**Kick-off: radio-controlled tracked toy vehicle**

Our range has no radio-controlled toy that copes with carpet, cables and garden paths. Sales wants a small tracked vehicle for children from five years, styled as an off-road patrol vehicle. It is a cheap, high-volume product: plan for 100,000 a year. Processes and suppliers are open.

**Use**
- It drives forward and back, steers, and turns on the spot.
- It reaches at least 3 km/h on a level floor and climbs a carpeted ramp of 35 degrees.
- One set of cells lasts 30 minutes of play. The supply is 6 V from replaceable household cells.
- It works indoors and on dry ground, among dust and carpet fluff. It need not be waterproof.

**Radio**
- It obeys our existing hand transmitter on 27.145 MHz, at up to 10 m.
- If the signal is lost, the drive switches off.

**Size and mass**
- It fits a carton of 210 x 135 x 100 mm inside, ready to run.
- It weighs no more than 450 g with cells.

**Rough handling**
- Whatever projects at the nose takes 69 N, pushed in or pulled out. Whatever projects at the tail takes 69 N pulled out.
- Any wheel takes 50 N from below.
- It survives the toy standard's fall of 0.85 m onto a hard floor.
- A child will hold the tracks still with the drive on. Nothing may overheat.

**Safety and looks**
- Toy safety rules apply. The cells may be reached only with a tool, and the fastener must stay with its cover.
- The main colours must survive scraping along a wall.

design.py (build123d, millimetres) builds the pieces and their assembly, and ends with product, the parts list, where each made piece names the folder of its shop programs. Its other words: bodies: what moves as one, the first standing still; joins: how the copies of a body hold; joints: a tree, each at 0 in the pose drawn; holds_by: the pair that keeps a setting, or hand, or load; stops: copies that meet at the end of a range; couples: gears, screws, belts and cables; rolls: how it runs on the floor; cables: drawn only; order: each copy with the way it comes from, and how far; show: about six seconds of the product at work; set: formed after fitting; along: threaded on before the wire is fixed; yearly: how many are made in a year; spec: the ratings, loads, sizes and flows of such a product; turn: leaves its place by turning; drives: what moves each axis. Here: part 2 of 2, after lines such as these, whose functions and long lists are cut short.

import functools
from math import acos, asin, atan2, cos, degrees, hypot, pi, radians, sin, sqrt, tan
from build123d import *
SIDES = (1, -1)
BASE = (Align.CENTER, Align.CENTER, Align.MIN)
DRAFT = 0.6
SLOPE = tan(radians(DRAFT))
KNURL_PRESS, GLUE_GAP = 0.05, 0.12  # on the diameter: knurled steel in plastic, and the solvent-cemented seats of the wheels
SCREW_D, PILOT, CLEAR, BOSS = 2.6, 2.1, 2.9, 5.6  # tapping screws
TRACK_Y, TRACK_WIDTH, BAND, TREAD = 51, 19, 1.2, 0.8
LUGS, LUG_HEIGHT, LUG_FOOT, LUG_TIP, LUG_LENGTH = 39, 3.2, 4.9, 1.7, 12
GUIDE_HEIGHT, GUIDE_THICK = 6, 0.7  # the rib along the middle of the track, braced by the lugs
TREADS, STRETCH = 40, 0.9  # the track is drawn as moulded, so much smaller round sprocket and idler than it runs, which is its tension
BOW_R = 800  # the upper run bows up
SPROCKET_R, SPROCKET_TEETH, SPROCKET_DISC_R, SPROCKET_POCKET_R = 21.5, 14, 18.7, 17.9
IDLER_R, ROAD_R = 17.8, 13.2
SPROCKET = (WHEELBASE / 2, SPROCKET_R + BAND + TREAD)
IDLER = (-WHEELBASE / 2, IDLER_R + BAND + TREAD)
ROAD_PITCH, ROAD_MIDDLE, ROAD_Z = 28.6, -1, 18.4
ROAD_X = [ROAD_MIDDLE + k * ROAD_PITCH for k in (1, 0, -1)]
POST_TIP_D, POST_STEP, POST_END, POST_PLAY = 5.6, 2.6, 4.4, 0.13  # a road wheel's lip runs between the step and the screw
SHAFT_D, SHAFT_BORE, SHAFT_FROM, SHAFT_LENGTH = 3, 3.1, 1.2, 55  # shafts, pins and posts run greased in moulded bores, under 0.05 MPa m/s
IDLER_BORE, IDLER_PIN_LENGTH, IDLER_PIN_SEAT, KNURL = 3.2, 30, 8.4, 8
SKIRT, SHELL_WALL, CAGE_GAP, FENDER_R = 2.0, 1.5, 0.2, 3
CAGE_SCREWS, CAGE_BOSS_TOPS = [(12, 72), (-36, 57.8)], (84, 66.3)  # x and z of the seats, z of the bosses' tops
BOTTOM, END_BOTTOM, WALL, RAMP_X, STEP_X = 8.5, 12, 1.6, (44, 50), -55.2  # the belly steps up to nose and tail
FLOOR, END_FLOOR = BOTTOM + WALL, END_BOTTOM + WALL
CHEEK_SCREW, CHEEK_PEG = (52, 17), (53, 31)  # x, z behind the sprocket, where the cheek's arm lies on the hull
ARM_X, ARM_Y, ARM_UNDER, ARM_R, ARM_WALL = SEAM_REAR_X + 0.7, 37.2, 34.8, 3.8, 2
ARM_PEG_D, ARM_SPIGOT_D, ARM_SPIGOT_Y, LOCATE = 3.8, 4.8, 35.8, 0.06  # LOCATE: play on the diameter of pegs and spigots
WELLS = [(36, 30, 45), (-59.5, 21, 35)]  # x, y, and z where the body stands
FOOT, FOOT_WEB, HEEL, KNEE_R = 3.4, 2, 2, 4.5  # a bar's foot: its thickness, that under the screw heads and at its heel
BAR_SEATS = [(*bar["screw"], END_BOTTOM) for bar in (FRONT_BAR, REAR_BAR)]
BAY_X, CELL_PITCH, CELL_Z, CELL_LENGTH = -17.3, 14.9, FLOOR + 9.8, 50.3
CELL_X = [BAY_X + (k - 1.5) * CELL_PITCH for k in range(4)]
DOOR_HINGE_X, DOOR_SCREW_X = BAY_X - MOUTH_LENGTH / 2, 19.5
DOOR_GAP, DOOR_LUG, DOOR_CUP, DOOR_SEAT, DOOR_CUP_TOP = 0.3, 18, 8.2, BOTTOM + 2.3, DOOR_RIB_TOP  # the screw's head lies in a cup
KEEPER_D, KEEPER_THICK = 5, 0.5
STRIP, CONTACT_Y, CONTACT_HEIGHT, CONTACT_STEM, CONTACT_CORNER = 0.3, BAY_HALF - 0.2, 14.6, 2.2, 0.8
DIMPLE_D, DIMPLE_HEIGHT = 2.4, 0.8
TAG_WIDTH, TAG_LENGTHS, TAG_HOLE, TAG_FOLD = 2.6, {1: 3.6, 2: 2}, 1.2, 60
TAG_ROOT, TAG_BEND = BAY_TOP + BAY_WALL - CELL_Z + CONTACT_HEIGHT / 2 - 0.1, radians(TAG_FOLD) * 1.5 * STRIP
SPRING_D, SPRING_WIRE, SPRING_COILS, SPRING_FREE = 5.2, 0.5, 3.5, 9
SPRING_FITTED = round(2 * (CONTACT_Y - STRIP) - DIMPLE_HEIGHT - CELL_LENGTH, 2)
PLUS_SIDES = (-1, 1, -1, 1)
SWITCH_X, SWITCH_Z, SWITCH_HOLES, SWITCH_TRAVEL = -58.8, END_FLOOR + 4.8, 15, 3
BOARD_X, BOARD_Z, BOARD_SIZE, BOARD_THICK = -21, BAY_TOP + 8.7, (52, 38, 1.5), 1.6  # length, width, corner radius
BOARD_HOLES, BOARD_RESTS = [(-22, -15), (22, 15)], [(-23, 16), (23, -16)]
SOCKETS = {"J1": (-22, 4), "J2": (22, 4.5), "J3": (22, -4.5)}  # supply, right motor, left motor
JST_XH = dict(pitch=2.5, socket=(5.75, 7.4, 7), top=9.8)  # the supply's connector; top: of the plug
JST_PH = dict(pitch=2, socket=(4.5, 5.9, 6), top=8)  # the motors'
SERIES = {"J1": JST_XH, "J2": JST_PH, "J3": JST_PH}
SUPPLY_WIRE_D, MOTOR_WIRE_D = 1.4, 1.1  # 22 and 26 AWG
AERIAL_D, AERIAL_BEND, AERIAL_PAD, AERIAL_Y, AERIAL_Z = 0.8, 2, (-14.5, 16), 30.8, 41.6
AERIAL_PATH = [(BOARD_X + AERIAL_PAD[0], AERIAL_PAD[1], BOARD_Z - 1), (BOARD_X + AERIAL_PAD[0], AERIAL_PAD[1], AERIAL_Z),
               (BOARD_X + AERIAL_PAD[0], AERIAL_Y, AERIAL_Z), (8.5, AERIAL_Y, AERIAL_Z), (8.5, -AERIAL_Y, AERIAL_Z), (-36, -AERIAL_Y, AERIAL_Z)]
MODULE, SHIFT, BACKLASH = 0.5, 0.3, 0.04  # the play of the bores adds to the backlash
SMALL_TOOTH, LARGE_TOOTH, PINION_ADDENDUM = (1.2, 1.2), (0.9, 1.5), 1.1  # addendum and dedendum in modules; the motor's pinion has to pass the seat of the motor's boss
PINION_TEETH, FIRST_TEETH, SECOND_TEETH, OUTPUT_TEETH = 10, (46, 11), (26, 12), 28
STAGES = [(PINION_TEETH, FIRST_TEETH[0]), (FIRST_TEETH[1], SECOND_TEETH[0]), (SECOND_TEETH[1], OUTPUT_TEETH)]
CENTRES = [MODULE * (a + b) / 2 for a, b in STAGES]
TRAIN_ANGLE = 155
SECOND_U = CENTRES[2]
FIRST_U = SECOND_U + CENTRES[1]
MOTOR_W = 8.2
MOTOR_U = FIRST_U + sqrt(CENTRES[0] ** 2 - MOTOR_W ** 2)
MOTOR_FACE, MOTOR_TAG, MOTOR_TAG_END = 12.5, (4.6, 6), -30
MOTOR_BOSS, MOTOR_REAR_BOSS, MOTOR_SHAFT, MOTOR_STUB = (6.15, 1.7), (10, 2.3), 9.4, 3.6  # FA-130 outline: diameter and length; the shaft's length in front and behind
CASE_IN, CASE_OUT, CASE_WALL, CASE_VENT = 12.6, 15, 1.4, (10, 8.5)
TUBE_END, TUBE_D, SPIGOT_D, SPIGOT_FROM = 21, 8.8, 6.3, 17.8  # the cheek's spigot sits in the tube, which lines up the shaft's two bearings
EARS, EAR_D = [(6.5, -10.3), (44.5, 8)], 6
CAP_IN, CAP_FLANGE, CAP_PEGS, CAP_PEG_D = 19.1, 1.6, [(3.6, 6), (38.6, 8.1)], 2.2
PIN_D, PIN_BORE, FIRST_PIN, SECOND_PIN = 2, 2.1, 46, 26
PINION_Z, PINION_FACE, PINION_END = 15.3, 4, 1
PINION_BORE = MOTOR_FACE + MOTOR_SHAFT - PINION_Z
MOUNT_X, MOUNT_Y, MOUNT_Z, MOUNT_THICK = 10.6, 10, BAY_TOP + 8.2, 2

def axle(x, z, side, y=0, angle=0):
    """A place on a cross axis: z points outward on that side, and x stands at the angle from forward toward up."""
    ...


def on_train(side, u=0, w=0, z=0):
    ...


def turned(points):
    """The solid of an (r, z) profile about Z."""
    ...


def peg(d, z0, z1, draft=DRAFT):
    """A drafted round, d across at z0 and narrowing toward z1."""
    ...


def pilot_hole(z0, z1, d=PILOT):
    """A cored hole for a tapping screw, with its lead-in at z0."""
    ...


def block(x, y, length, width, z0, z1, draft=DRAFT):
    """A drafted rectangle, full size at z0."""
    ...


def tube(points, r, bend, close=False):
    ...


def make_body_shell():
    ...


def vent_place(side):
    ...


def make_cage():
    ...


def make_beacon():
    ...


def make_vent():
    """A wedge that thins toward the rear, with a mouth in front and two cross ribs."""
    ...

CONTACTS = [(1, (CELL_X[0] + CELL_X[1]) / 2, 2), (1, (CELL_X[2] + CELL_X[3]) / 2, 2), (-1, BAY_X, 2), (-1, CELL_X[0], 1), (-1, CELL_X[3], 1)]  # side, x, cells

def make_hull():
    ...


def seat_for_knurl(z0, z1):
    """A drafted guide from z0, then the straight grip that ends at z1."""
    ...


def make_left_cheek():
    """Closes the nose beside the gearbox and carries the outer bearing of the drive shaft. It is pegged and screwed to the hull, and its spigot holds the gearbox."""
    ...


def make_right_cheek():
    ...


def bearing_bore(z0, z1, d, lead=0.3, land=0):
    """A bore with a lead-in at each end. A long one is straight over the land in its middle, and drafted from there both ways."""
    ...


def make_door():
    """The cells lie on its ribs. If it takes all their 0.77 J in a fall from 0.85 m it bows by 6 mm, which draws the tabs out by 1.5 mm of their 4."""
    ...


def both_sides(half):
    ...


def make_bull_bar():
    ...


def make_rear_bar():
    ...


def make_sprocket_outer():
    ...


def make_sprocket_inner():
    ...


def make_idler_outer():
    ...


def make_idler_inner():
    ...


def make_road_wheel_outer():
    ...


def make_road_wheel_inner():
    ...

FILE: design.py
def track_line(out=0.0):
    """The band's inner face (x, z), moved outward: round the sprocket, back along the floor, round the idler and over the bow."""
    s, i = Vector(SPROCKET), Vector(IDLER)
    span, a, b = (i - s).length, BOW_R - SPROCKET_R, BOW_R - IDLER_R
    bow = s + (i - s).normalized().rotate(Axis.Z, degrees(acos((a * a + span * span - b * b) / (2 * a * span)))) * a
    rs, ri, rb = (r + out - STRETCH for r in (SPROCKET_R, IDLER_R, BOW_R))
    down = Vector(0, -1)
    top_s, top_i = s + (s - bow).normalized() * rs, i + (i - bow).normalized() * ri
    lower = [s + down * rs, *(Vector(x, BAND + TREAD - out) for x in (ROAD_X[0] + ROAD_R, ROAD_X[-1] - ROAD_R)), i + down * ri]
    return [Edge.make_three_point_arc(top_s, s + Vector(rs, 0), s + down * rs), *(Edge.make_line(a, b) for a, b in zip(lower, lower[1:])),
            Edge.make_three_point_arc(i + down * ri, i - Vector(ri, 0), top_i),
            Edge.make_three_point_arc(top_i, bow + ((s + i) / 2 - bow).normalized() * rb, top_s)]


def track_form(out, half):
    return Solid.extrude(Pos(0, 0, -half) * Face(Wire(track_line(out))), (0, 0, 2 * half))


def along_track(s):
    """The plane on the band's inner face, s from the top of the sprocket: x along the band, y across, z outward."""
    edges = track_line()
    s %= sum(e.length for e in edges)
    for edge in edges:
        if s <= edge.length:
            way = edge % (s / edge.length)
            return Plane(edge @ (s / edge.length), x_dir=way, z_dir=(-way.Y, way.X, 0))
        s -= edge.length


LUG_PITCH, TREAD_PITCH = (sum(e.length for e in track_line()) / count for count in (LUGS, TREADS))
LUG_START = (track_line()[0].length + SPROCKET[0] - ROAD_MIDDLE) % LUG_PITCH  # a lug lies under the middle road wheel
MIDDLE_LUG = along_track(LUG_START + 3 * LUG_PITCH).origin
SPROCKET_ANGLE = degrees(atan2(MIDDLE_LUG.Y - SPROCKET[1], MIDDLE_LUG.X - SPROCKET[0])) + 180 / SPROCKET_TEETH


def tread_bar(start, middle, end, width):
    with BuildPart() as bar:
        with BuildSketch(Plane.XY.offset(-1.5)):
            SlotArc(Edge.make_three_point_arc(start, middle, end), width)
        extrude(amount=5)
    return bar.part


def make_track():
    """Chevron bars outside; inside, the guide rib with lugs on both sides of it.
    Shore 60 A, stretched by 1.4% on the wheels. The loop springs back to its moulded bends, so a harder compound or a thicker rib would hold the drive back."""
    long_bars = [tread_bar((-5, 1.2 * k), (0.5, 4.8 * k), (3.4, 8.3 * k), 2) for k in SIDES]
    short_bars = [tread_bar((-2.4, 3.4 * k), (0.2, 5 * k), (2.4, 7.3 * k), 2) for k in SIDES]
    lug = Solid.make_loft([Wire.make_rect(length, width, Plane((0, 0, z))) for length, width, z in
                           ((LUG_FOOT + 0.4, LUG_LENGTH + 0.1, 0.45), (LUG_TIP, LUG_LENGTH - 0.7, -LUG_HEIGHT))], ruled=True)
    places = [along_track(LUG_START + k * TREAD_PITCH) for k in range(TREADS)]
    with BuildPart() as track:
        add(track_form(BAND, TRACK_WIDTH / 2))
        add([p.location * bar for k, p in enumerate(places) for bar in (long_bars[k % 2], short_bars[1 - k % 2])])
        add(track_form(BAND + TREAD, TRACK_WIDTH / 2), mode=Mode.INTERSECT)
        add(track_form(0, TRACK_WIDTH), mode=Mode.SUBTRACT)
        add(track_form(BAND / 2, GUIDE_THICK / 2) - track_form(-GUIDE_HEIGHT, GUIDE_THICK))
        with Locations(*[along_track(LUG_START + k * LUG_PITCH) for k in range(LUGS)]):
            add(lug)
    return track.part


POINT = 0.35
IDLER_PIN_PROFILE = [(0, -IDLER_PIN_LENGTH), (SHAFT_D / 2 - POINT, -IDLER_PIN_LENGTH), (SHAFT_D / 2, POINT - IDLER_PIN_LENGTH), (SHAFT_D / 2, -0.1),
                     (SHAFT_D / 2 + 0.1, 0), (2.7, 0), (2.7, 0.8), (2.4, 1.1), (0, 1.1)]


def rod_profile(d, length):
    return [(0, 0), (d / 2 - POINT, 0), (d / 2, POINT), (d / 2, length - POINT), (d / 2 - POINT, length), (0, length)]


def make_drive_shaft():  # knurled at both ends
    return turned(rod_profile(SHAFT_D, SHAFT_LENGTH))


def make_first_pin():
    return turned(rod_profile(PIN_D, FIRST_PIN))


def make_second_pin():
    return turned(rod_profile(PIN_D, SECOND_PIN))


def make_idler_pin():  # knurled at its tip
    return turned(IDLER_PIN_PROFILE)


# ---------------------------------------------------------------- gearbox

def gear_radii(teeth):
    """Of root and tip."""
    addendum, dedendum = SMALL_TOOTH if teeth < 17 else LARGE_TOOTH
    return MODULE * (teeth / 2 - dedendum), MODULE * (teeth / 2 + (PINION_ADDENDUM if teeth == PINION_TEETH else addendum))


def gear_outline(teeth):
    """Involute teeth, 20 degrees, one of them on +x. Pinions are shifted out and wheels in."""
    shift = SHIFT if teeth < 17 else -SHIFT
    pitch, angle = MODULE * teeth / 2, radians(20)
    base, (root, tip) = pitch * cos(angle), gear_radii(teeth)
    involute = lambda r: tan(acos(min(base / r, 1))) - acos(min(base / r, 1))
    half = lambda r: (MODULE * (pi / 2 + 2 * shift * tan(angle)) - BACKLASH) / (2 * pitch) + involute(pitch) - involute(r)
    at = lambda r, a: Vector(r * cos(a), r * sin(a))
    start = max(base, root)
    flank, edges = [start, (start + tip) / 2, tip], []
    for k in range(teeth):
        a, step = 2 * pi * k / teeth, 2 * pi / teeth
        edges += [Edge.make_three_point_arc(*[at(r, a + way * half(r)) for r in flank]) for way in (-1, 1)]
        edges.append(Edge.make_line(at(tip, a - half(tip)), at(tip, a + half(tip))))
        edges.append(Edge.make_line(at(root, a + half(root)), at(root, a + step - half(root))))
        if root < base:
            edges += [Edge.make_line(at(root, a + way * half(root)), at(base, a + way * half(base))) for way in (-1, 1)]
    face = Face(Wire.combine(edges)[0])
    return face if face.normal_at().Z > 0 else -face


def teeth_between(teeth, z0, z1):
    return Solid.extrude(Pos(0, 0, z0) * gear_outline(teeth), (0, 0, z1 - z0))


def tooth_chamfer(teeth, z):
    """What comes off the lower end of teeth that slide into mesh."""
    tip = gear_radii(teeth)[1]
    return turned([(tip - 0.6, z), (tip + 0.3, z), (tip + 0.3, z + 0.6)])


def web_recess(r0, r1, z, depth):
    return turned([(r0, z), (r1, z), (r1 - 0.2, z + depth), (r0 + 0.2, z + depth)])


GEAR_START, STEP_Z = 0.15, 6.4  # the gears of the two sides meet in the middle; the last stage lies inside STEP_Z
FIRST_WHEEL, SECOND_WHEEL, OUTPUT_WHEEL = (15.5, 18.5), (STEP_Z, 9.9), (0.6, 5.9)
FIRST_RECESS, SECOND_RECESS = 0.7, 1.4  # of the webs; the gates' stubs lie in them, clear of the thrust faces
OUTPUT_END = CASE_IN - 0.5  # room for the gate's stub on the hub's end


def make_pinion():
    """It is pressed on until the shaft meets the floor of its bore, with the shaft's rear end on an anvil."""
    r = (PIN_D - KNURL_PRESS) / 2
    with BuildPart() as gear:
        add(teeth_between(PINION_TEETH, 0, PINION_FACE))
        add(peg(3.75, PINION_FACE, PINION_BORE + PINION_END))
        add(turned([(0, 0), (r + 0.2, 0), (r, 0.2), (r, PINION_BORE), (0, PINION_BORE)]), mode=Mode.SUBTRACT)
    return gear.part


def make_first_gear():
    with BuildPart() as gear:
        add(teeth_between(FIRST_TEETH[0], *FIRST_WHEEL))
        add(web_recess(3.6, 9.4, FIRST_WHEEL[0], FIRST_RECESS), mode=Mode.SUBTRACT)
        add(web_recess(3.6, 9.4, FIRST_WHEEL[1], -FIRST_RECESS), mode=Mode.SUBTRACT)
        add(peg(6.9, FIRST_WHEEL[0], SECOND_WHEEL[1] + 0.8, 1.5))
        add(teeth_between(FIRST_TEETH[1], STEP_Z - 0.2, SECOND_WHEEL[1] + 0.8))
        add([tooth_chamfer(FIRST_TEETH[0], FIRST_WHEEL[0]), tooth_chamfer(FIRST_TEETH[1], STEP_Z - 0.2)], mode=Mode.SUBTRACT)
        add(peg(4.2, STEP_Z - 0.2, GEAR_START, 1))
        add(bearing_bore(GEAR_START, FIRST_WHEEL[1], PIN_BORE, 0.2, land=5), mode=Mode.SUBTRACT)
    return gear.part


def make_second_gear():
    with BuildPart() as gear:
        add(teeth_between(SECOND_TEETH[0], *SECOND_WHEEL))
        add(web_recess(2.9, 4.6, SECOND_WHEEL[1], -SECOND_RECESS), mode=Mode.SUBTRACT)
        add(teeth_between(SECOND_TEETH[1], GEAR_START + 0.25, STEP_Z))
        add(peg(4.2, STEP_Z, GEAR_START, 0))
        add(peg(5.6, SECOND_WHEEL[1], SECOND_WHEEL[1] + 0.4))
        add(bearing_bore(GEAR_START, SECOND_WHEEL[1] + 0.4, PIN_BORE, 0.2), mode=Mode.SUBTRACT)
    return gear.part


def make_output_gear():
    """The shaft meets the floor of its bore. The two floors back each other when the sprockets are pressed on."""
    with BuildPart() as gear:
        add(teeth_between(OUTPUT_TEETH, *OUTPUT_WHEEL))
        add(web_recess(3.4, 5.1, OUTPUT_WHEEL[0], 3.2), mode=Mode.SUBTRACT)
        add(peg(6.4, OUTPUT_WHEEL[0], GEAR_START))
        add(peg(5.6, OUTPUT_WHEEL[1], OUTPUT_END))
        add(seat_for_knurl(OUTPUT_END, SHAFT_FROM), mode=Mode.SUBTRACT)
    return gear.part


def case_outline(grow=0.0):
    nose, flat = 7.9, MOTOR_W + 7.7
    with BuildSketch() as outline:
        with BuildLine():
            Polyline(*both_sides([(0, -nose), (12, -nose), (MOTOR_U - 7.3, -flat), (MOTOR_U + 7.3, -flat), (MOTOR_U + 10.5, -MOTOR_W - 3.6)]))
            ThreePointArc((0, nose), (-nose, 0), (0, -nose))
        make_face()
        if grow:
            offset(amount=grow)
    return outline.sketch


def case_vents():
    """Openings over the flats of both motors."""
    return [block(MOTOR_U, k * (MOTOR_W + 8.4), CASE_VENT[0], 4, 0, CASE_VENT[1], 3) for k in SIDES]


def case_half(side):
    """Its own motor lies at +y and looks outward; the other's end cap sits at -y."""
    to_case = on_train(side).inverse()
    with BuildPart() as case:
        extrude(case_outline(CASE_WALL), amount=CASE_OUT, dir=(0, 0, 1), taper=DRAFT)
        with Locations(*EARS, *[(u, -w) for u, w in EARS]):
            add(peg(EAR_D, 0, CASE_OUT))
        with Locations(to_case * axle(MOUNT_X + 5.2, MOUNT_Z + MOUNT_THICK / 2, side)):  # foot
            add(block(0, 0, 17.4, MOUNT_THICK + 2 * MOUNT_Y * SLOPE, 0, CASE_OUT - 0.6))
        add(peg(TUBE_D, CASE_OUT, TUBE_END))
        with Locations(*CAP_PEGS):
            add(peg(CAP_PEG_D, CASE_OUT, CASE_OUT + CAP_FLANGE - 0.2, 1))
        extrude(case_outline(), amount=CASE_IN, dir=(0, 0, 1), taper=DRAFT, mode=Mode.SUBTRACT)
        with Locations((SECOND_U, 0)):
            add(peg(5, CASE_IN, SECOND_WHEEL[1] + 0.6))
            add(pin_seat(SECOND_WHEEL[1] + 0.6, SECOND_PIN / 2 + 0.2), mode=Mode.SUBTRACT)
        add(case_vents(), mode=Mode.SUBTRACT)
        r, floor = (SPIGOT_D + LOCATE) / 2, SPIGOT_FROM - 0.3
        add([bearing_bore(CASE_IN, floor, SHAFT_BORE), turned([(0, floor), (r, floor), (r, TUBE_END - 0.4), (r + 0.4, TUBE_END), (0, TUBE_END)])], mode=Mode.SUBTRACT)
        for u, w, d in ((FIRST_U, 0, 7.7), (MOTOR_U, MOTOR_W, MOTOR_BOSS[0] + 0.1), (MOTOR_U, -MOTOR_W, MOTOR_REAR_BOSS[0] + 0.1),
                        *((MOTOR_U + k * MOTOR_TAG[0], -MOTOR_W - MOTOR_TAG[1], 2.6) for k in SIDES)):
            with Locations((u, w, CASE_IN)):
                Cylinder(d / 2, 3, align=BASE, mode=Mode.SUBTRACT)
        with Locations(*EARS):  # the screws of this side pass through, and the other half's spigots sit here
            add(peg(CLEAR + 0.2, 0, CASE_OUT), mode=Mode.SUBTRACT)
            add(peg(4.3, 0, 1.2, 3), mode=Mode.SUBTRACT)
        with Locations(*[(u, -w) for u, w in EARS]):
            add(peg(4.15, 0, -1, 3))
            add(pilot_hole(-1, CASE_OUT - 1.5), mode=Mode.SUBTRACT)
        with BuildSketch(to_case * Pos(MOUNT_X, side * (MOUNT_Y + 3), MOUNT_Z - 0.5)):
            SlotCenterToCenter(6, CLEAR, rotation=90)
        extrude(amount=MOUNT_THICK + 1, mode=Mode.SUBTRACT)
    return case.part


def pin_seat(z0, z1):
    r = PIN_D / 2 + 0.02
    return turned([(0, z0), (r + 0.3, z0), (r, z0 + 0.3), (r, z1), (0, z1)])


def make_left_case():
    return case_half(1)


def make_right_case():
    return case_half(-1)


def cap_rooms(grow=0.0):
    """For the first gear, the pinion, and the rear end of the other motor's shaft."""
    rooms = [(FIRST_U, 0, 24.8, CAP_IN), (MOTOR_U, MOTOR_W, 7.4, PINION_Z + PINION_BORE + PINION_END + 0.6), (MOTOR_U, -MOTOR_W, 3.6, MOTOR_FACE + MOTOR_STUB + 0.6)]
    return [Pos(u, w) * peg(d + 2 * grow, CASE_OUT, top + grow, 1) for u, w, d, top in rooms]


def make_gear_cap():
    with BuildPart() as cap:
        add(cap_rooms(CASE_WALL))
        with BuildSketch(Plane.XY.offset(CASE_OUT)):
            for ear, centre in zip(EARS, ((FIRST_U, 0), (MOTOR_U, MOTOR_W))):
                SlotArc(Edge.make_line(ear, centre), EAR_D - 0.2)
            SlotArc(Edge.make_line(CAP_PEGS[0], (FIRST_U, 0)), 2 * CAP_PEG_D + 0.4)
        extrude(amount=CAP_FLANGE)
        with Locations((FIRST_U, 0)):
            add(peg(5, CAP_IN, FIRST_PIN / 2 + 1.4))
        add(cap_rooms(), mode=Mode.SUBTRACT)
        with Locations((FIRST_U, 0)):
            add(peg(5, CAP_IN, FIRST_WHEEL[1] + 0.2))  # the first gear's thrust face
            add(pin_seat(FIRST_WHEEL[1] + 0.2, FIRST_PIN / 2 + 0.2), mode=Mode.SUBTRACT)
        with Locations(*[(u, w, CASE_OUT) for u, w in EARS]):
            Cylinder(CLEAR / 2, 6, mode=Mode.SUBTRACT)
        with Locations(*[(u, w, CASE_OUT) for u, w in CAP_PEGS]):  # the pegs of the case place the cap, and so the first gear's pin
            Cylinder((CAP_PEG_D + LOCATE) / 2, 6, mode=Mode.SUBTRACT)
    return cap.part


def gear_angles(side):
    """Where each gear stands so that the teeth mesh: output, second, first, pinion."""
    toward_motor = TRAIN_ANGLE - side * degrees(asin(MOTOR_W / CENTRES[0]))
    angles = [TRAIN_ANGLE]
    for (small, large), line in zip(STAGES[::-1], (TRAIN_ANGLE, TRAIN_ANGLE, toward_motor)):
        angles.append(line + 180 + 180 / small - (angles[-1] - line) * large / small)
    return [a - TRAIN_ANGLE for a in angles]


# ---------------------------------------------------------------- electrics

def contact_width(cells):
    return cells * CELL_PITCH - CONTACT_STEM - 0.3


def dimple_places(cells):
    return [(k - (cells - 1) / 2) * CELL_PITCH for k in range(cells)]


def contact(cells, fold=TAG_FOLD):
    """x runs up the bay's wall, and z toward the cells. A dimple meets a cell's plus, or centres the spring for its minus.
    The tag goes through the bay's roof and is folded over there, so that the plate can't drop out."""
    r, length = DIMPLE_D / 2, TAG_LENGTHS[cells]
    bend = Axis((TAG_ROOT, 0, -STRIP), (0, 1, 0))
    with BuildPart() as end:
        with BuildSketch(Plane.XY) as tip:
            with Locations((TAG_ROOT + length / 2, 0)):
                Rectangle(length, TAG_WIDTH)
            fillet(tip.vertices().group_by(Axis.X)[-1], CONTACT_CORNER)
            if cells == 1:
                with Locations((TAG_ROOT + length - TAG_WIDTH / 2, 0)):
                    Circle(TAG_HOLE / 2, mode=Mode.SUBTRACT)
        extrude(amount=STRIP)
    with BuildPart() as plate:
        with BuildSketch():
            with Locations((CONTACT_HEIGHT / 2, 0)):
                RectangleRounded(CONTACT_HEIGHT, contact_width(cells), CONTACT_CORNER)
            Rectangle(TAG_ROOT + (0 if fold else TAG_BEND), TAG_WIDTH, align=(Align.MIN, Align.CENTER))
        extrude(amount=STRIP)
        if fold:
            revolve(plate.faces().sort_by(Axis.X)[-1], axis=bend, revolution_arc=fold)
        add(end.part.rotate(bend, fold) if fold else Pos(TAG_BEND, 0) * end.part)
        with Locations(*[(CONTACT_HEIGHT / 2, y) for y in dimple_places(cells)]):
            add(peg(2 * (r + DIMPLE_HEIGHT), STRIP, STRIP + DIMPLE_HEIGHT, 45))
            add(peg(2 * (r + DIMPLE_HEIGHT), 0, DIMPLE_HEIGHT, 45), mode=Mode.SUBTRACT)
    return plate.part


def make_bridge_contact():
    return contact(2)


def make_terminal():
    return contact(1)


def contact_place(side, x):
    return Plane((x, side * CONTACT_Y, CELL_Z - CONTACT_HEIGHT / 2), x_dir=(0, 0, 1), z_dir=(0, -side, 0)).location


def make_cell_spring():
    """1.75 N a mm: 5.3 N on the shortest cell (49.2), 7.5 N on the longest (50.5). It lies within the 7 mm flat of an IEC R6 minus pole."""
    return turned([(SPRING_D / 2 - SPRING_WIRE, 0), (SPRING_D / 2, 0), (SPRING_D / 2, SPRING_FITTED), (SPRING_D / 2 - SPRING_WIRE, SPRING_FITTED)])


def make_aerial():
    """A wire loop that is soldered into the board and lies in four forks of the hull."""
    return tube(AERIAL_PATH, AERIAL_D / 2, AERIAL_BEND)


def make_board():
    with BuildPart() as board:
        with BuildSketch():
            RectangleRounded(*BOARD_SIZE)
            with Locations(*BOARD_HOLES):
                Circle(CLEAR / 2, mode=Mode.SUBTRACT)
            with Locations(AERIAL_PAD):
                Circle(AERIAL_D / 2 + 0.1, mode=Mode.SUBTRACT)
        extrude(amount=BOARD_THICK)
    return board.part


# ---------------------------------------------------------------- bought parts

def make_motor():
    """Size 130: can 20 x 15 x 25, shaft 2 x 38."""
    with BuildPart() as motor:
        with BuildSketch():
            Circle(10)
            Rectangle(20, 15, mode=Mode.INTERSECT)
        extrude(amount=-25)
        add([peg(MOTOR_BOSS[0], 0, MOTOR_BOSS[1], 0), peg(MOTOR_REAR_BOSS[0], -25, -25 - MOTOR_REAR_BOSS[1], 0)])
        with Locations(*[(k * MOTOR_TAG[0], MOTOR_TAG[1], MOTOR_TAG_END + 2.5) for k in SIDES]):
            Box(1.6, 0.3, 5)
        add(turned([(0, -28), (1.03, -28), (1.03, -22), (6.3, -22), (6.3, -2), (1.03, -2), (1.03, 2), (0, 2)]), mode=Mode.SUBTRACT)
    return motor.part


def make_motor_rotor():
    with BuildPart() as rotor:
        add(turned([(0, -25 - MOTOR_STUB), (1, -25 - MOTOR_STUB), (1, -21.8), (2.2, -21.8), (2.2, -16), (6, -16), (6, -4), (2, -4), (2, -2.2), (1, -2.2),
                    (1, MOTOR_SHAFT - 0.2), (0.8, MOTOR_SHAFT), (0, MOTOR_SHAFT)]))
    return rotor.part


def make_capacitor():
    """A ceramic disc whose leads lie on the motor's tags."""
    with BuildPart() as disc:
        Cylinder(2, 1.8)
        fillet(disc.edges().filter_by(GeomType.CIRCLE), 0.6)
        Cylinder(0.25, 2 * MOTOR_TAG[0] + 1, rotation=(0, 90, 0))
    return disc.part


def make_switch():
    """Slide switch with a flange, holes 15 apart; the knob points down."""
    with BuildPart() as switch:
        Box(5.8, 19.5, 0.5, align=BASE)
        Box(5.8, 10.4, 5.5, align=BASE)
        with Locations((0, -3, 5.5), (0, 0, 5.5), (0, 3, 5.5)):
            Box(1.6, 0.4, 3, align=BASE)
        with Locations((0, SWITCH_HOLES / 2), (0, -SWITCH_HOLES / 2)):
            Cylinder(1.2, 2, mode=Mode.SUBTRACT)
        Box(3.2, 3 + SWITCH_TRAVEL, 2, mode=Mode.SUBTRACT)
        with Locations((0, 0, 0.6)):
            Box(4.6, 5.4 + SWITCH_TRAVEL, 3.2, align=BASE, mode=Mode.SUBTRACT)
    return switch.part


def make_switch_knob():
    with BuildPart() as knob:
        with Locations((0, 0, 0.7)):
            Box(4.4, 5, 3, align=BASE)
        with Locations((0, 0, -9)):
            Box(3, 3, 10, align=BASE)
    return knob.part


def make_socket(series):
    depth, width, height = series["socket"]
    with BuildPart() as socket:
        Box(depth, width, height, align=BASE)
        with Locations((0, 0, 1.5)):
            Box(depth - 1, width - 1, height, align=BASE, mode=Mode.SUBTRACT)
        with Locations((depth / 2, 0, 3)):  # keyway
            Box(2, 1.6, height, align=BASE, mode=Mode.SUBTRACT)
    return socket.part


def make_plug(series):
    depth, width, height = series["socket"]
    with BuildPart() as plug:
        with Locations((0, 0, 1.5)):
            Box(depth - 1.1, width - 1.1, height - 1.4, align=BASE)
        with Locations((0, 0, height + 0.1)):
            Box(depth - 0.1, width - 0.1, series["top"] - height - 0.1, align=BASE)
        with Locations((depth / 2 - 0.55, 0, 3.2)):
            Box(1, 1.4, height - 3, align=BASE)
    return plug.part


def make_cell():
    with BuildPart() as cell:
        add(turned([(0, 0), (6.75, 0), (7.15, 0.5), (7.15, 48.6), (6.75, 49.1), (2.55, 49.1), (2.55, CELL_LENGTH), (0, CELL_LENGTH)]))
    return cell.part


def make_keeper():
    """The door screw threads through it and takes it along, so that it stays in the door."""
    return turned([(SCREW_D / 2, 0), (KEEPER_D / 2, 0), (KEEPER_D / 2, KEEPER_THICK), (SCREW_D / 2, KEEPER_THICK)])


def make_screw(d, length, flange=0.0):
    """Cross-head tapping screw; the thread is drawn plain."""
    r, head, high = d / 2, 0.95 * d, 0.83 * d
    rim = [(flange / 2, 0), (flange / 2, 0.6), (0.85 * d, 0.6), (0.85 * d, 0.62 * high)] if flange else [(head, 0), (head, 0.58 * high)]
    with BuildPart() as screw:
        add(turned([(0, -length), (0.1 * d, -length), (r, 0.8 * d - length), (r, 0), *rim, (0.62 * d, high), (0, high)]))
        with Locations(Pos(0, 0, high), Pos(0, 0, high) * Rot(0, 0, 90)):
            Box(d, 0.22 * d, 0.9 * d, mode=Mode.SUBTRACT)
    return screw.part


DOWN = Rot(180, 0, 0)

if __name__ == "__main__":
    hull, shell, cage, beacon, vent, door = make_hull(), make_body_shell(), make_cage(), make_beacon(), make_vent(), make_door()
    left_cheek, right_cheek, bull_bar, rear_bar = make_left_cheek(), make_right_cheek(), make_bull_bar(), make_rear_bar()
    sprocket_outer, sprocket_inner, idler_outer, idler_inner = make_sprocket_outer(), make_sprocket_inner(), make_idler_outer(), make_idler_inner()
    road_outer, road_inner, track, drive_shaft, idler_pin = make_road_wheel_outer(), make_road_wheel_inner(), make_track(), make_drive_shaft(), make_idler_pin()
    left_case, right_case, gear_cap = make_left_case(), make_right_case(), make_gear_cap()
    pinion, first_gear, second_gear, output_gear = make_pinion(), make_first_gear(), make_second_gear(), make_output_gear()
    bridge, terminal, cell_spring, board, aerial = make_bridge_contact(), make_terminal(), make_cell_spring(), make_board(), make_aerial()
    motor, rotor, capacitor, switch, knob = make_motor(), make_motor_rotor(), make_capacitor(), make_switch(), make_switch_knob()
    supply_socket, supply_plug, socket, plug = make_socket(JST_XH), make_plug(JST_XH), make_socket(JST_PH), make_plug(JST_PH)
    cell, first_pin, second_pin = make_cell(), make_first_pin(), make_second_pin()
    screw, long_screw, keeper = make_screw(SCREW_D, 8), make_screw(SCREW_D, 25), make_keeper()
    wheel_screw, switch_screw = make_screw(SCREW_D, 8, flange=7), make_screw(2, 5)

    sprockets = [axle(*SPROCKET, s, TRACK_Y, SPROCKET_ANGLE) for s in SIDES]
    idlers = [axle(*IDLER, s, TRACK_Y) for s in SIDES]
    road_wheels = [axle(x, ROAD_Z, s, TRACK_Y) for s in SIDES for x in ROAD_X]
    motors = [on_train(s, MOTOR_U, MOTOR_W, MOTOR_FACE) for s in SIDES]
    cell_seats = [axle(x, CELL_Z, s, STRIP - CONTACT_Y) for x, s in zip(CELL_X, PLUS_SIDES)]
    spin = lambda s, k: Rot(0, 0, -s * gear_angles(s)[k])
    sockets = [Pos(BOARD_X + x, y, BOARD_Z + BOARD_THICK) for x, y in SOCKETS.values()]

    assembly = Compound(children=[
        Location((0, 0, 0)) * hull,  # Hull-1
        Location((0, 0, 0)) * left_cheek,  # Left cheek-1
        Location((0, 0, 0)) * right_cheek,  # Right cheek-1
        Location((0, 0, 0)) * shell,  # Body shell-1
        Location((0, 0, 0)) * cage,  # Roll cage-1
        Location((0, 0, 0)) * beacon,  # Beacon lens-1
        *[vent_place(s) * vent for s in SIDES],  # Roof vent
        Location((0, 0, 0)) * bull_bar,  # Bull bar-1
        Location((0, 0, 0)) * rear_bar,  # Rear bar-1
        Location((0, 0, 0)) * door,  # Battery door-1
        *[p * sprocket_outer for p in sprockets],  # Sprocket outer half
        *[p * DOWN * sprocket_inner for p in sprockets],  # Sprocket inner half
        *[p * idler_outer for p in idlers],  # Idler outer half
        *[p * DOWN * idler_inner for p in idlers],  # Idler inner half
        *[p * Pos(0, 0, IDLER_PIN_SEAT) * idler_pin for p in idlers],  # Idler pin
        *[p * road_outer for p in road_wheels],  # Road wheel outer half
        *[p * DOWN * road_inner for p in road_wheels],  # Road wheel inner half
        *[p * Pos(0, 0, POST_END) * wheel_screw for p in road_wheels],  # Wheel screw
        *[Pos(0, s * TRACK_Y, 0) * Rot(90, 0, 0) * track for s in SIDES],  # Track
        on_train(1) * left_case,  # Left gear case-1
        on_train(-1) * right_case,  # Right gear case-1
        *[on_train(s) * gear_cap for s in SIDES],  # Gear cap
        *[on_train(s, z=SHAFT_FROM) * drive_shaft for s in SIDES],  # Drive shaft
        *[on_train(s) * spin(s, 0) * output_gear for s in SIDES],  # Output gear
        *[on_train(s, SECOND_U) * spin(s, 1) * second_gear for s in SIDES],  # Second gear
        *[on_train(s, FIRST_U) * spin(s, 2) * first_gear for s in SIDES],  # First gear
        *[on_train(s, MOTOR_U, MOTOR_W, PINION_Z) * spin(s, 3) * pinion for s in SIDES],  # Pinion
        on_train(1, FIRST_U, 0, -FIRST_PIN / 2) * first_pin,  # First gear pin-1
        on_train(1, SECOND_U, 0, -SECOND_PIN / 2) * second_pin,  # Second gear pin-1
        *[p * motor for p in motors],  # Motor
        *[p * rotor for p in motors],  # Motor rotor
        *[p * Pos(0, MOTOR_TAG[1] + 0.4, MOTOR_TAG_END + 1) * capacitor for p in motors],  # Motor capacitor
        *[on_train(s, u, w, CASE_OUT + CAP_FLANGE) * long_screw for s in SIDES for u, w in EARS],  # Gear case screw
        *[Pos(MOUNT_X, s * MOUNT_Y, MOUNT_Z + MOUNT_THICK) * screw for s in SIDES],  # Gearbox screw
        *[axle(*CHEEK_SCREW, s, ARM_Y) * screw for s in SIDES],  # Cheek screw
        *[contact_place(s, x) * bridge for s, x, _ in CONTACTS[:3]],  # Bridge contact
        *[contact_place(s, x) * terminal for s, x, _ in CONTACTS[3:]],  # Battery terminal
        *[p * cell_spring for p in cell_seats],  # Cell spring
        *[p * Pos(0, 0, SPRING_FITTED) * cell for p in cell_seats],  # Cell
        Pos(DOOR_SCREW_X, 0, DOOR_SEAT) * DOWN * screw,  # Door screw-1
        Pos(DOOR_SCREW_X, 0, DOOR_CUP_TOP) * keeper,  # Screw keeper-1
        Pos(SWITCH_X, 0, SWITCH_Z) * switch,  # Switch-1
        Pos(SWITCH_X, SWITCH_TRAVEL / 2, SWITCH_Z) * knob,  # Switch knob-1
        *[Pos(SWITCH_X, s * SWITCH_HOLES / 2, SWITCH_Z + 0.5) * switch_screw for s in SIDES],  # Switch screw
        Pos(BOARD_X, 0, BOARD_Z) * board,  # Receiver board-1
        Location((0, 0, 0)) * aerial,  # Aerial-1
        sockets[0] * supply_socket,  # Supply socket-1
        sockets[0] * supply_plug,  # Supply plug-1
        *[p * socket for p in sockets[1:]],  # Socket
        *[p * plug for p in sockets[1:]],  # Plug
        *[Pos(BOARD_X + x, y, BOARD_Z + BOARD_THICK) * screw for x, y in BOARD_HOLES],  # Board screw
        *[Pos(x, 0, seat - SHELL_WALL) * DOWN * screw for x, seat in CAGE_SCREWS],  # Cage screw
        *[Pos(x, s * y, z - WALL) * DOWN * screw for x, y, z in WELLS for s in SIDES],  # Body screw
        *[Pos(x, s * y, z - FOOT_WEB) * DOWN * screw for x, y, z in BAR_SEATS for s in SIDES],  # Bar screw
    ])

NAMES = {1: "left", -1: "right"}


def copies(name, *numbers):
    return [f"{name}-{n}" for n in numbers]


def moulded(folder, material, finish):
    return {"folder": folder, "material": material, "finish": finish}


def at_axle(place):
    return {"at": [round(v, 3) for v in place.position], "axis": [0, 1, 0]}


def side_bodies(n, side):
    name = NAMES[side]
    return {f"{name} sprocket": [f"{piece}-{n}" for piece in ("Sprocket outer half", "Sprocket inner half", "Drive shaft", "Output gear")],
            f"{name} second gear": [f"Second gear-{n}"], f"{name} first gear": [f"First gear-{n}"], f"{name} rotor": [f"Motor rotor-{n}", f"Pinion-{n}"],
            f"{name} idler": [f"Idler outer half-{n}", f"Idler inner half-{n}"],
            **{f"{name} road wheel {k}": [f"Road wheel {half} half-{3 * n - 3 + k}" for half in ("outer", "inner")] for k in (1, 2, 3)}}


def side_joints(side):
    places = {"sprocket": axle(*SPROCKET, side, TRACK_Y), "second gear": on_train(side, SECOND_U, 0, STEP_Z), "first gear": on_train(side, FIRST_U, 0, CASE_IN),
              "rotor": on_train(side, MOTOR_U, MOTOR_W, MOTOR_FACE), "idler": axle(*IDLER, side, TRACK_Y),
              **{f"road wheel {k + 1}": axle(x, ROAD_Z, side, TRACK_Y) for k, x in enumerate(ROAD_X)}}
    return [{"name": f"{NAMES[side]} {name}", "type": "hinge", "on": "hull", "moves": f"{NAMES[side]} {name}", **at_axle(place)} for name, place in places.items()]

def side_couples(n, side):
    """Both halves of the sprocket have teeth in the track.
    The road wheels run on the tips of the lugs, and turn only while these bear on them; they are listed with the idler"""
    name = NAMES[side]
    train = [("rotor", "Pinion"), ("first gear", "First gear"), ("second gear", "Second gear"), ("sprocket", "Output gear")]
    return [*({"follows": f"{name} {a[0]}", "drive": f"{name} {b[0]}", "ratio": -large / small, "between": [f"{a[1]}-{n}", f"{b[1]}-{n}"]}
              for a, b, (small, large) in list(zip(train, train[1:], STAGES))[::-1]),
            *({"follows": f"{name} {wheel}", "drive": f"{name} sprocket", "between": [copy, f"Sprocket {half} half-{n}"], "belt": f"Track-{n}"}
              for wheel, copy, half in [("idler", f"Idler outer half-{n}", "outer"), *((f"road wheel {k}", f"Road wheel outer half-{3 * n - 3 + k}", "inner") for k in (1, 2, 3))])]


def put(names, way, travel):
    return {"put": names, "from": [round(v, 4) for v in way], "travel": travel}


def wheel_group(wheel, k, side):
    return {"group": f"{wheel} {k}", "steps": [{"put": [f"{wheel} outer half-{k}"]}, put([f"{wheel} inner half-{k}"], (0, -side, 0), 16)]}


def wheel_steps(n, side):
    out, road = (0, side, 0), range(3 * n - 2, 3 * n + 1)
    pairs = [*(("Road wheel", k) for k in road), ("Idler", n)]
    return [*(step for wheel, k in pairs for step in (wheel_group(wheel, k, side), put([f"@{wheel} {k}"], out, 20))),
            put(copies("Wheel screw", *road), out, 15), put([f"Idler pin-{n}"], out, 34),
            {"put": [f"Track-{n}"], "in_place": "wound"}]  # the closed loop is stretched over the wheels by hand


def wire(colour, d, first, points, last):
    """A lead inside the hull that sets out along `first` and arrives along `last`."""
    points = [Vector(p) for p in points]
    ways = [Vector(first), *((b - a).normalized() for a, b in zip(points, points[2:])), Vector(last)]
    return {"d": d, "finish": f"{colour} rubber", "through": [["hull", [round(v, 2) for v in p], [round(v, 2) for v in way]] for p, way in zip(points, ways)]}


def pole(name, k):
    return BOARD_X + SOCKETS[name][0], SOCKETS[name][1] + k * SERIES[name]["pitch"] / 2, BOARD_Z + BOARD_THICK + SERIES[name]["top"]


def motor_tag(side, k):
    return (on_train(side, MOTOR_U, MOTOR_W, MOTOR_FACE) * Pos(k * MOTOR_TAG[0], MOTOR_TAG[1], MOTOR_TAG_END)).position


def cell_tag(side, x):
    return (contact_place(side, x) * Pos(TAG_ROOT, 0, -STRIP) * Rot(0, TAG_FOLD, 0) * Pos(TAG_LENGTHS[1] - TAG_WIDTH / 2, 0, 2 * STRIP)).position


UP, UNDER, LEFT, RIGHT = (0, 0, 1), (0, 0, -1), (0, 1, 0), (0, -1, 0)
PLUS_TAG, MINUS_TAG = (cell_tag(side, x) for side, x, _ in CONTACTS[3:])
SPRING_PLATES = ["Bridge contact-1", "Bridge contact-3", "Bridge contact-2", "Battery terminal-2"]  # in the order of the cells
GREY, BLACK, SLATE, NATURAL = "#74747a plastic", "#232325 plastic", "#4a5562 plastic", "#efece2 plastic"
MOTOR = "brushed DC motor size 130 with knurled shaft, 6 V, 11500 rpm at 2 mN m and 0.7 A"
SWITCH = "slide switch 1P2T, 3 A 30 V, flange holes 15 apart"
CONNECTOR = "JST PH connector, 2 poles, 2 A: keyed socket and plug"
SUPPLY_CONNECTOR = "JST XH connector, 2 poles, 3 A: keyed socket and plug"
EACH = list(enumerate(SIDES, 1))

product = {
    "name": "Radio-controlled tracked toy",
    "yearly": 100000,
    "pieces": {
        "Hull": moulded("hull", "ABS", GREY),
        "Left cheek": moulded("left_cheek", "ABS", GREY),
        "Right cheek": moulded("right_cheek", "ABS", GREY),
        "Battery door": moulded("door", "ABS", GREY),
        "Body shell": moulded("body_shell", "ABS", "#1b1b1e plastic"),
        "Roll cage": moulded("cage", "ABS", SLATE),
        "Beacon lens": moulded("beacon", "PC", "#1747b5 plastic"),
        "Roof vent": moulded("vent", "ABS", "#c9cacf paint"),
        "Bull bar": moulded("bull_bar", "PC", BLACK),
        "Rear bar": moulded("rear_bar", "PC", BLACK),
        "Sprocket outer half": moulded("sprocket_outer", "ABS", BLACK),
        "Sprocket inner half": moulded("sprocket_inner", "ABS", BLACK),
        "Idler outer half": moulded("idler_outer", "ABS", BLACK),
        "Idler inner half": moulded("idler_inner", "ABS", BLACK),
        "Road wheel outer half": moulded("road_wheel_outer", "ABS", BLACK),
        "Road wheel inner half": moulded("road_wheel_inner", "ABS", BLACK),
        "Track": moulded("track", "TPE", "#f5353c rubber"),
        "Left gear case": moulded("left_case", "ABS", NATURAL),
        "Right gear case": moulded("right_case", "ABS", NATURAL),
        "Gear cap": moulded("gear_cap", "ABS", NATURAL),
        "Pinion": moulded("pinion", "acetal (POM)", "white plastic"),
        "First gear": moulded("first_gear", "PA6", "#e3c766 plastic"),
        "Second gear": moulded("second_gear", "acetal (POM)", "white plastic"),
        "Output gear": moulded("output_gear", "PA6", "#e3c766 plastic"),
        "Drive shaft": {"folder": "drive_shaft", "material": "bolt steel 23MnB4", "finish": "nickel"},
        "Idler pin": {"folder": "idler_pin", "material": "cold-heading steel C10C", "finish": "nickel"},
        "First gear pin": {"folder": "first_pin", "material": "bolt steel 23MnB4", "finish": "nickel"},
        "Second gear pin": {"folder": "second_pin", "material": "bolt steel 23MnB4", "finish": "nickel"},
        "Bridge contact": {"folder": "bridge_contact", "material": "steel DC01", "finish": "nickel", "set": True},
        "Battery terminal": {"folder": "terminal", "material": "steel DC01", "finish": "nickel", "set": True},
        "Cell spring": {"folder": "cell_spring", "material": "spring steel", "finish": "nickel"},
        "Aerial": {"folder": "aerial", "material": "brass C260", "finish": "brass"},
        "Receiver board": {"folder": "board", "material": "FR4", "finish": "green plastic"},
        "Motor": {"bought": MOTOR, "material": "steel", "finish": "zinc steel", "grams": 12},
        "Motor rotor": {"bought": MOTOR, "material": "steel", "finish": "steel", "grams": 5.5},
        "Motor capacitor": {"bought": "ceramic disc capacitor 100 nF 50 V", "finish": "#c98a3a plastic", "grams": 0.1},
        "Switch": {"bought": SWITCH, "material": "steel", "finish": "zinc steel", "grams": 1},
        "Switch knob": {"bought": SWITCH, "material": "PA6", "finish": "black plastic", "grams": 0.2},
        "Supply socket": {"bought": SUPPLY_CONNECTOR, "material": "PA6", "finish": "white plastic", "grams": 0.25},
        "Supply plug": {"bought": SUPPLY_CONNECTOR, "material": "PA6", "finish": "white plastic", "grams": 0.25},
        "Socket": {"bought": CONNECTOR, "material": "PA6", "finish": "white plastic", "grams": 0.15},
        "Plug": {"bought": CONNECTOR, "material": "PA6", "finish": "white plastic", "grams": 0.15},
        "Cell": {"bought": "CELL AA", "grams": 23},
        "Wheel screw": {"bought": "flanged cross-head tapping screw 2.6 x 8", "material": "steel", "finish": "nickel", "grams": 0.6,
                        "threads": [{"male": True, "d": SCREW_D, "pitch": -1.17, "from": [0, 0, 0], "to": [0, 0, -8]}]},
        "Screw keeper": {"bought": "nylon retaining washer for a 2.6 screw", "material": "PA6", "finish": "white plastic", "grams": 0.01},
        "Gear case screw": {"bought": "TAPPING 2.6x25"},
        "Switch screw": {"bought": "TAPPING 2x5"},
        **{name: {"bought": "TAPPING 2.6x8"} for name in ("Board screw", "Cage screw", "Gearbox screw", "Cheek screw", "Door screw", "Body screw", "Bar screw")},
    },
    "bodies": {"hull": ["Hull-1"], **side_bodies(1, 1), **side_bodies(2, -1), "switch knob": ["Switch knob-1"]},
    "joins": [*([f"{a}-{n}", f"{b}-{n}", "press"] for n in (1, 2) for a, b in (("Pinion", "Motor rotor"), ("Output gear", "Drive shaft"), ("Sprocket outer half", "Drive shaft"))),
              *([f"Idler pin-{n}", "Hull-1", "press"] for n in (1, 2)),
              *([f"{wheel} inner half-{k + 1}", f"{wheel} outer half-{k + 1}", "glue"] for wheel, count in (("Sprocket", 2), ("Idler", 2), ("Road wheel", 6)) for k in range(count)),
              *([name, "Roll cage-1", "glue"] for name in ("Beacon lens-1", "Roof vent-1", "Roof vent-2")),
              *([f"Motor capacitor-{n}", f"Motor-{n}", "solder"] for n in (1, 2)),
              *([f"Cell spring-{n}", plate, "solder"] for n, plate in enumerate(SPRING_PLATES, 1)),
              *([name, "Receiver board-1", "solder"] for name in ("Supply socket-1", *copies("Socket", 1, 2), "Aerial-1"))],
    "joints": [*side_joints(1), *side_joints(-1),
               {"name": "switch", "type": "slide", "on": "hull", "moves": "switch knob", "at": [SWITCH_X, 0, SWITCH_Z], "axis": [0, 1, 0],
                "range": [-SWITCH_TRAVEL, 0], "holds_by": ["Switch knob-1", "Switch-1"]}],
    "stops": [{"joint": "switch", "at": end, "between": ["Switch knob-1", "Switch-1"]} for end in (-SWITCH_TRAVEL, 0)],
    "couples": [*side_couples(1, 1), *side_couples(2, -1)],
    # 25.4 to 1 at 85%: the motor's 2 mN m at 11500 rpm gives 43 mN m at 453 rpm, which is 3.7 km/h. A 45 degree slope asks 30 mN m, and the track 12 more.
    # Cells and fuses let 1.5 A through a stalled motor, which gives the peak.
    "drives": [{"joint": f"{NAMES[side]} sprocket", "by": [f"Motor-{n}", f"Motor rotor-{n}"], "rated": 0.043, "peak": 0.1, "speed": 2720} for n, side in EACH],
    "rolls": {"along": [1, 0, 0], "wheels": [[f"{NAMES[side]} sprocket", f"Sprocket outer half-{n}"] for n, side in EACH]},
    # +6V: four AA cells in series, through the slide switch and plug J1 (both 3 A, 22 AWG) to the resettable fuse F1 (1.5 A) and the polarity guard Q10, Q11.
    # They give 1.4 A with both motors at their rating, and 2.5 A with both stalled.
    # +3V3: regulator U1 on the board, 10 mA, for detector and decoder. The aerial on J4 is the only input.
    # Right motor: fuse F2, bridge Q2, Q3, Q6, Q7 (4 A; their body diodes take the kick), plug J2 (2 A, 26 AWG). Left motor: F3, bridge Q4, Q5, Q8, Q9, plug J3.
    # F2 and F3 hold 0.5 A for good and are sure to open at 1 A. A motor draws 0.3 A on the level, 0.7 A for the seconds of a 45 degree slope, and 1.1 to 1.5 A stalled.
    # The motors look opposite ways, so the left one is wired the other way round. The switch cuts everything; without a signal both bridges are off.
    "cables": [
        wire("red", SUPPLY_WIRE_D, UP, [PLUS_TAG, (-43, -26.5, 38), (-51, -19, 42), (-56.5, -8, 40), (SWITCH_X, 0, SWITCH_Z + 8.5)], UNDER),
        wire("red", SUPPLY_WIRE_D, UP, [(SWITCH_X, 3, SWITCH_Z + 8.5), (-56.5, 3, 45), (-49.5, 3, 53), pole("J1", -1)], UNDER),
        wire("black", SUPPLY_WIRE_D, UP, [MINUS_TAG, (1, -26, 39), (-7, -19, 47), (-21, -5, 50), (-30, 6, 51.5), (-37.5, 7, 53.5), pole("J1", 1)], UNDER),
        wire("blue", MOTOR_WIRE_D, UP, [pole("J2", -1), (7, 9, 52.5), (16, 21, 43), (23, 23.5, 30), motor_tag(-1, 1)], RIGHT),
        wire("yellow", MOTOR_WIRE_D, UP, [pole("J2", 1), (5.5, 12, 51), (13, 22, 40), (17, 23.5, 27), (27.5, 24, 20.5), motor_tag(-1, -1)], RIGHT),
        wire("blue", MOTOR_WIRE_D, UP, [pole("J3", -1), (6.5, -11, 53), (22, -22, 55), (40, -24.5, 52), motor_tag(1, -1)], LEFT),
        wire("yellow", MOTOR_WIRE_D, UP, [pole("J3", 1), (7, -8.5, 52), (22, -20, 52), (33, -23, 52), motor_tag(1, 1)], LEFT)],
    "order": [
        {"put": ["Hull-1"]},
        *({"group": f"contact {n}", "steps": [{"put": [plate]}, put([f"Cell spring-{n}"], (0, side, 0), 5)]} for n, (plate, side) in enumerate(zip(SPRING_PLATES, PLUS_SIDES), 1)),
        put([*(f"@contact {n}" for n in range(1, 5)), "Battery terminal-1"], UNDER, 25),
        put(["Switch-1", "Switch knob-1"], UP, 55), put(copies("Switch screw", 1, 2), UP, 40),
        *({"group": f"{NAMES[side]} shaft", "steps": [{"put": [f"Drive shaft-{n}"]}, put([f"Output gear-{n}"], (0, -side, 0), 15)]} for n, side in EACH),
        *({"group": f"{NAMES[side]} motor", "steps": [{"put": [f"Motor-{n}", f"Motor rotor-{n}"]}, put([f"Pinion-{n}"], (0, side, 0), 12)]} for n, side in EACH),
        {"group": "right cap", "steps": [{"put": ["Gear cap-2"]}, put(["First gear pin-1"], LEFT, 10), put(["First gear-2"], LEFT, 50)]},
        {"group": "gearbox", "steps": [
            {"put": ["Right gear case-1"]}, put(["Second gear pin-1"], LEFT, 20), put(["Second gear-2"], LEFT, 30), put(["@right shaft"], LEFT, 60),
            put(["@left motor"], LEFT, 35), put(["@right motor"], LEFT, 40),
            put(["@left shaft"], LEFT, 25), put(["Second gear-1"], LEFT, 25), put(["Left gear case-1"], LEFT, 60),
            put(["@right cap"], RIGHT, 50), put(copies("Gear case screw", 3, 4), RIGHT, 30),
            put(["First gear-1"], LEFT, 25), put(["Gear cap-1"], LEFT, 15),
            put(copies("Gear case screw", 1, 2), LEFT, 30), put(["Motor capacitor-1"], RIGHT, 10), put(["Motor capacitor-2"], LEFT, 10)]},
        put(["@gearbox"], UP, 55),
        *(step for n, side in EACH for step in (put([f"{NAMES[side].title()} cheek-1"], (0, side, 0), 42), put([f"Cheek screw-{n}"], (0, side, 0), 12))),
        put(copies("Gearbox screw", 1, 2), UP, 35),
        # The sprockets are pressed on from both sides at once, so that the force passes from shaft to shaft
        *(wheel_group("Sprocket", n, side) for n, side in EACH), *(put([f"@Sprocket {n}"], (0, side, 0), 20) for n, side in EACH),
        {"group": "receiver", "steps": [{"put": ["Receiver board-1"]}, put(["Supply socket-1", *copies("Socket", 1, 2)], UP, 8), put(["Aerial-1"], UP, 12)]},
        put(["@receiver"], UP, 30), put(copies("Board screw", 1, 2), UP, 30), put(["Supply plug-1", *copies("Plug", 1, 2)], UP, 25),
        *wheel_steps(1, 1), *wheel_steps(2, -1),  # then the coil L1 is tuned from above, on the transmitter's signal
        {"group": "cage", "steps": [{"put": ["Roll cage-1"]}, put(copies("Roof vent", 1, 2), UP, 10), put(["Beacon lens-1"], (1, 0, -0.05), 8)]},
        {"group": "body", "steps": [{"put": ["Body shell-1"]}, put(["@cage"], UP, 50), put(copies("Cage screw", 1, 2), UNDER, 45)]},
        put(["@body"], UP, 35), put(copies("Body screw", 1, 2, 3, 4), UNDER, 45),
        put(["Bull bar-1"], (1, 0, -0.3), 25), put(["Rear bar-1"], (-1, 0, -0.3), 25), put(copies("Bar screw", 1, 2, 3, 4), UNDER, 12),
        put(copies("Cell", 1, 2, 3, 4), UNDER, 22),  # each is pushed against its spring and tipped in
        {"group": "door", "steps": [{"put": ["Battery door-1"]}, put(["Screw keeper-1"], UP, 5)]},  # the screw already hangs in the keeper
        {**put(["@door"], (0.96, 0, -0.28), 15), "turn": {"at": [DOOR_HINGE_X, 0, FLOOR], "axis": [0, 1, 0], "angle": 16}},
        put(["Door screw-1"], UNDER, 12)],
    "show": [{"move": {"roll": 250}, "seconds": 2.5}, {"move": {"roll": -100}, "seconds": 2.5}, {"move": {"roll": 0}, "seconds": 1}],
    "spec": {"size": [180, 122, 90], "grams": 400, "volts": 6, "run_hours": 0.5,
             "loads": [{"on": "Bull bar-1", "newtons": 69, "way": [-1, 0, 0]}, {"on": "Bull bar-1", "newtons": 69, "way": [1, 0, 0]},
                       {"on": "Rear bar-1", "newtons": 69, "way": [-1, 0, 0]},
                       {"on": "Road wheel outer half-2", "newtons": 50, "way": [0, 0, 1]}, {"on": "Sprocket outer half-1", "newtons": 50, "way": [0, 0, 1]}]},
}
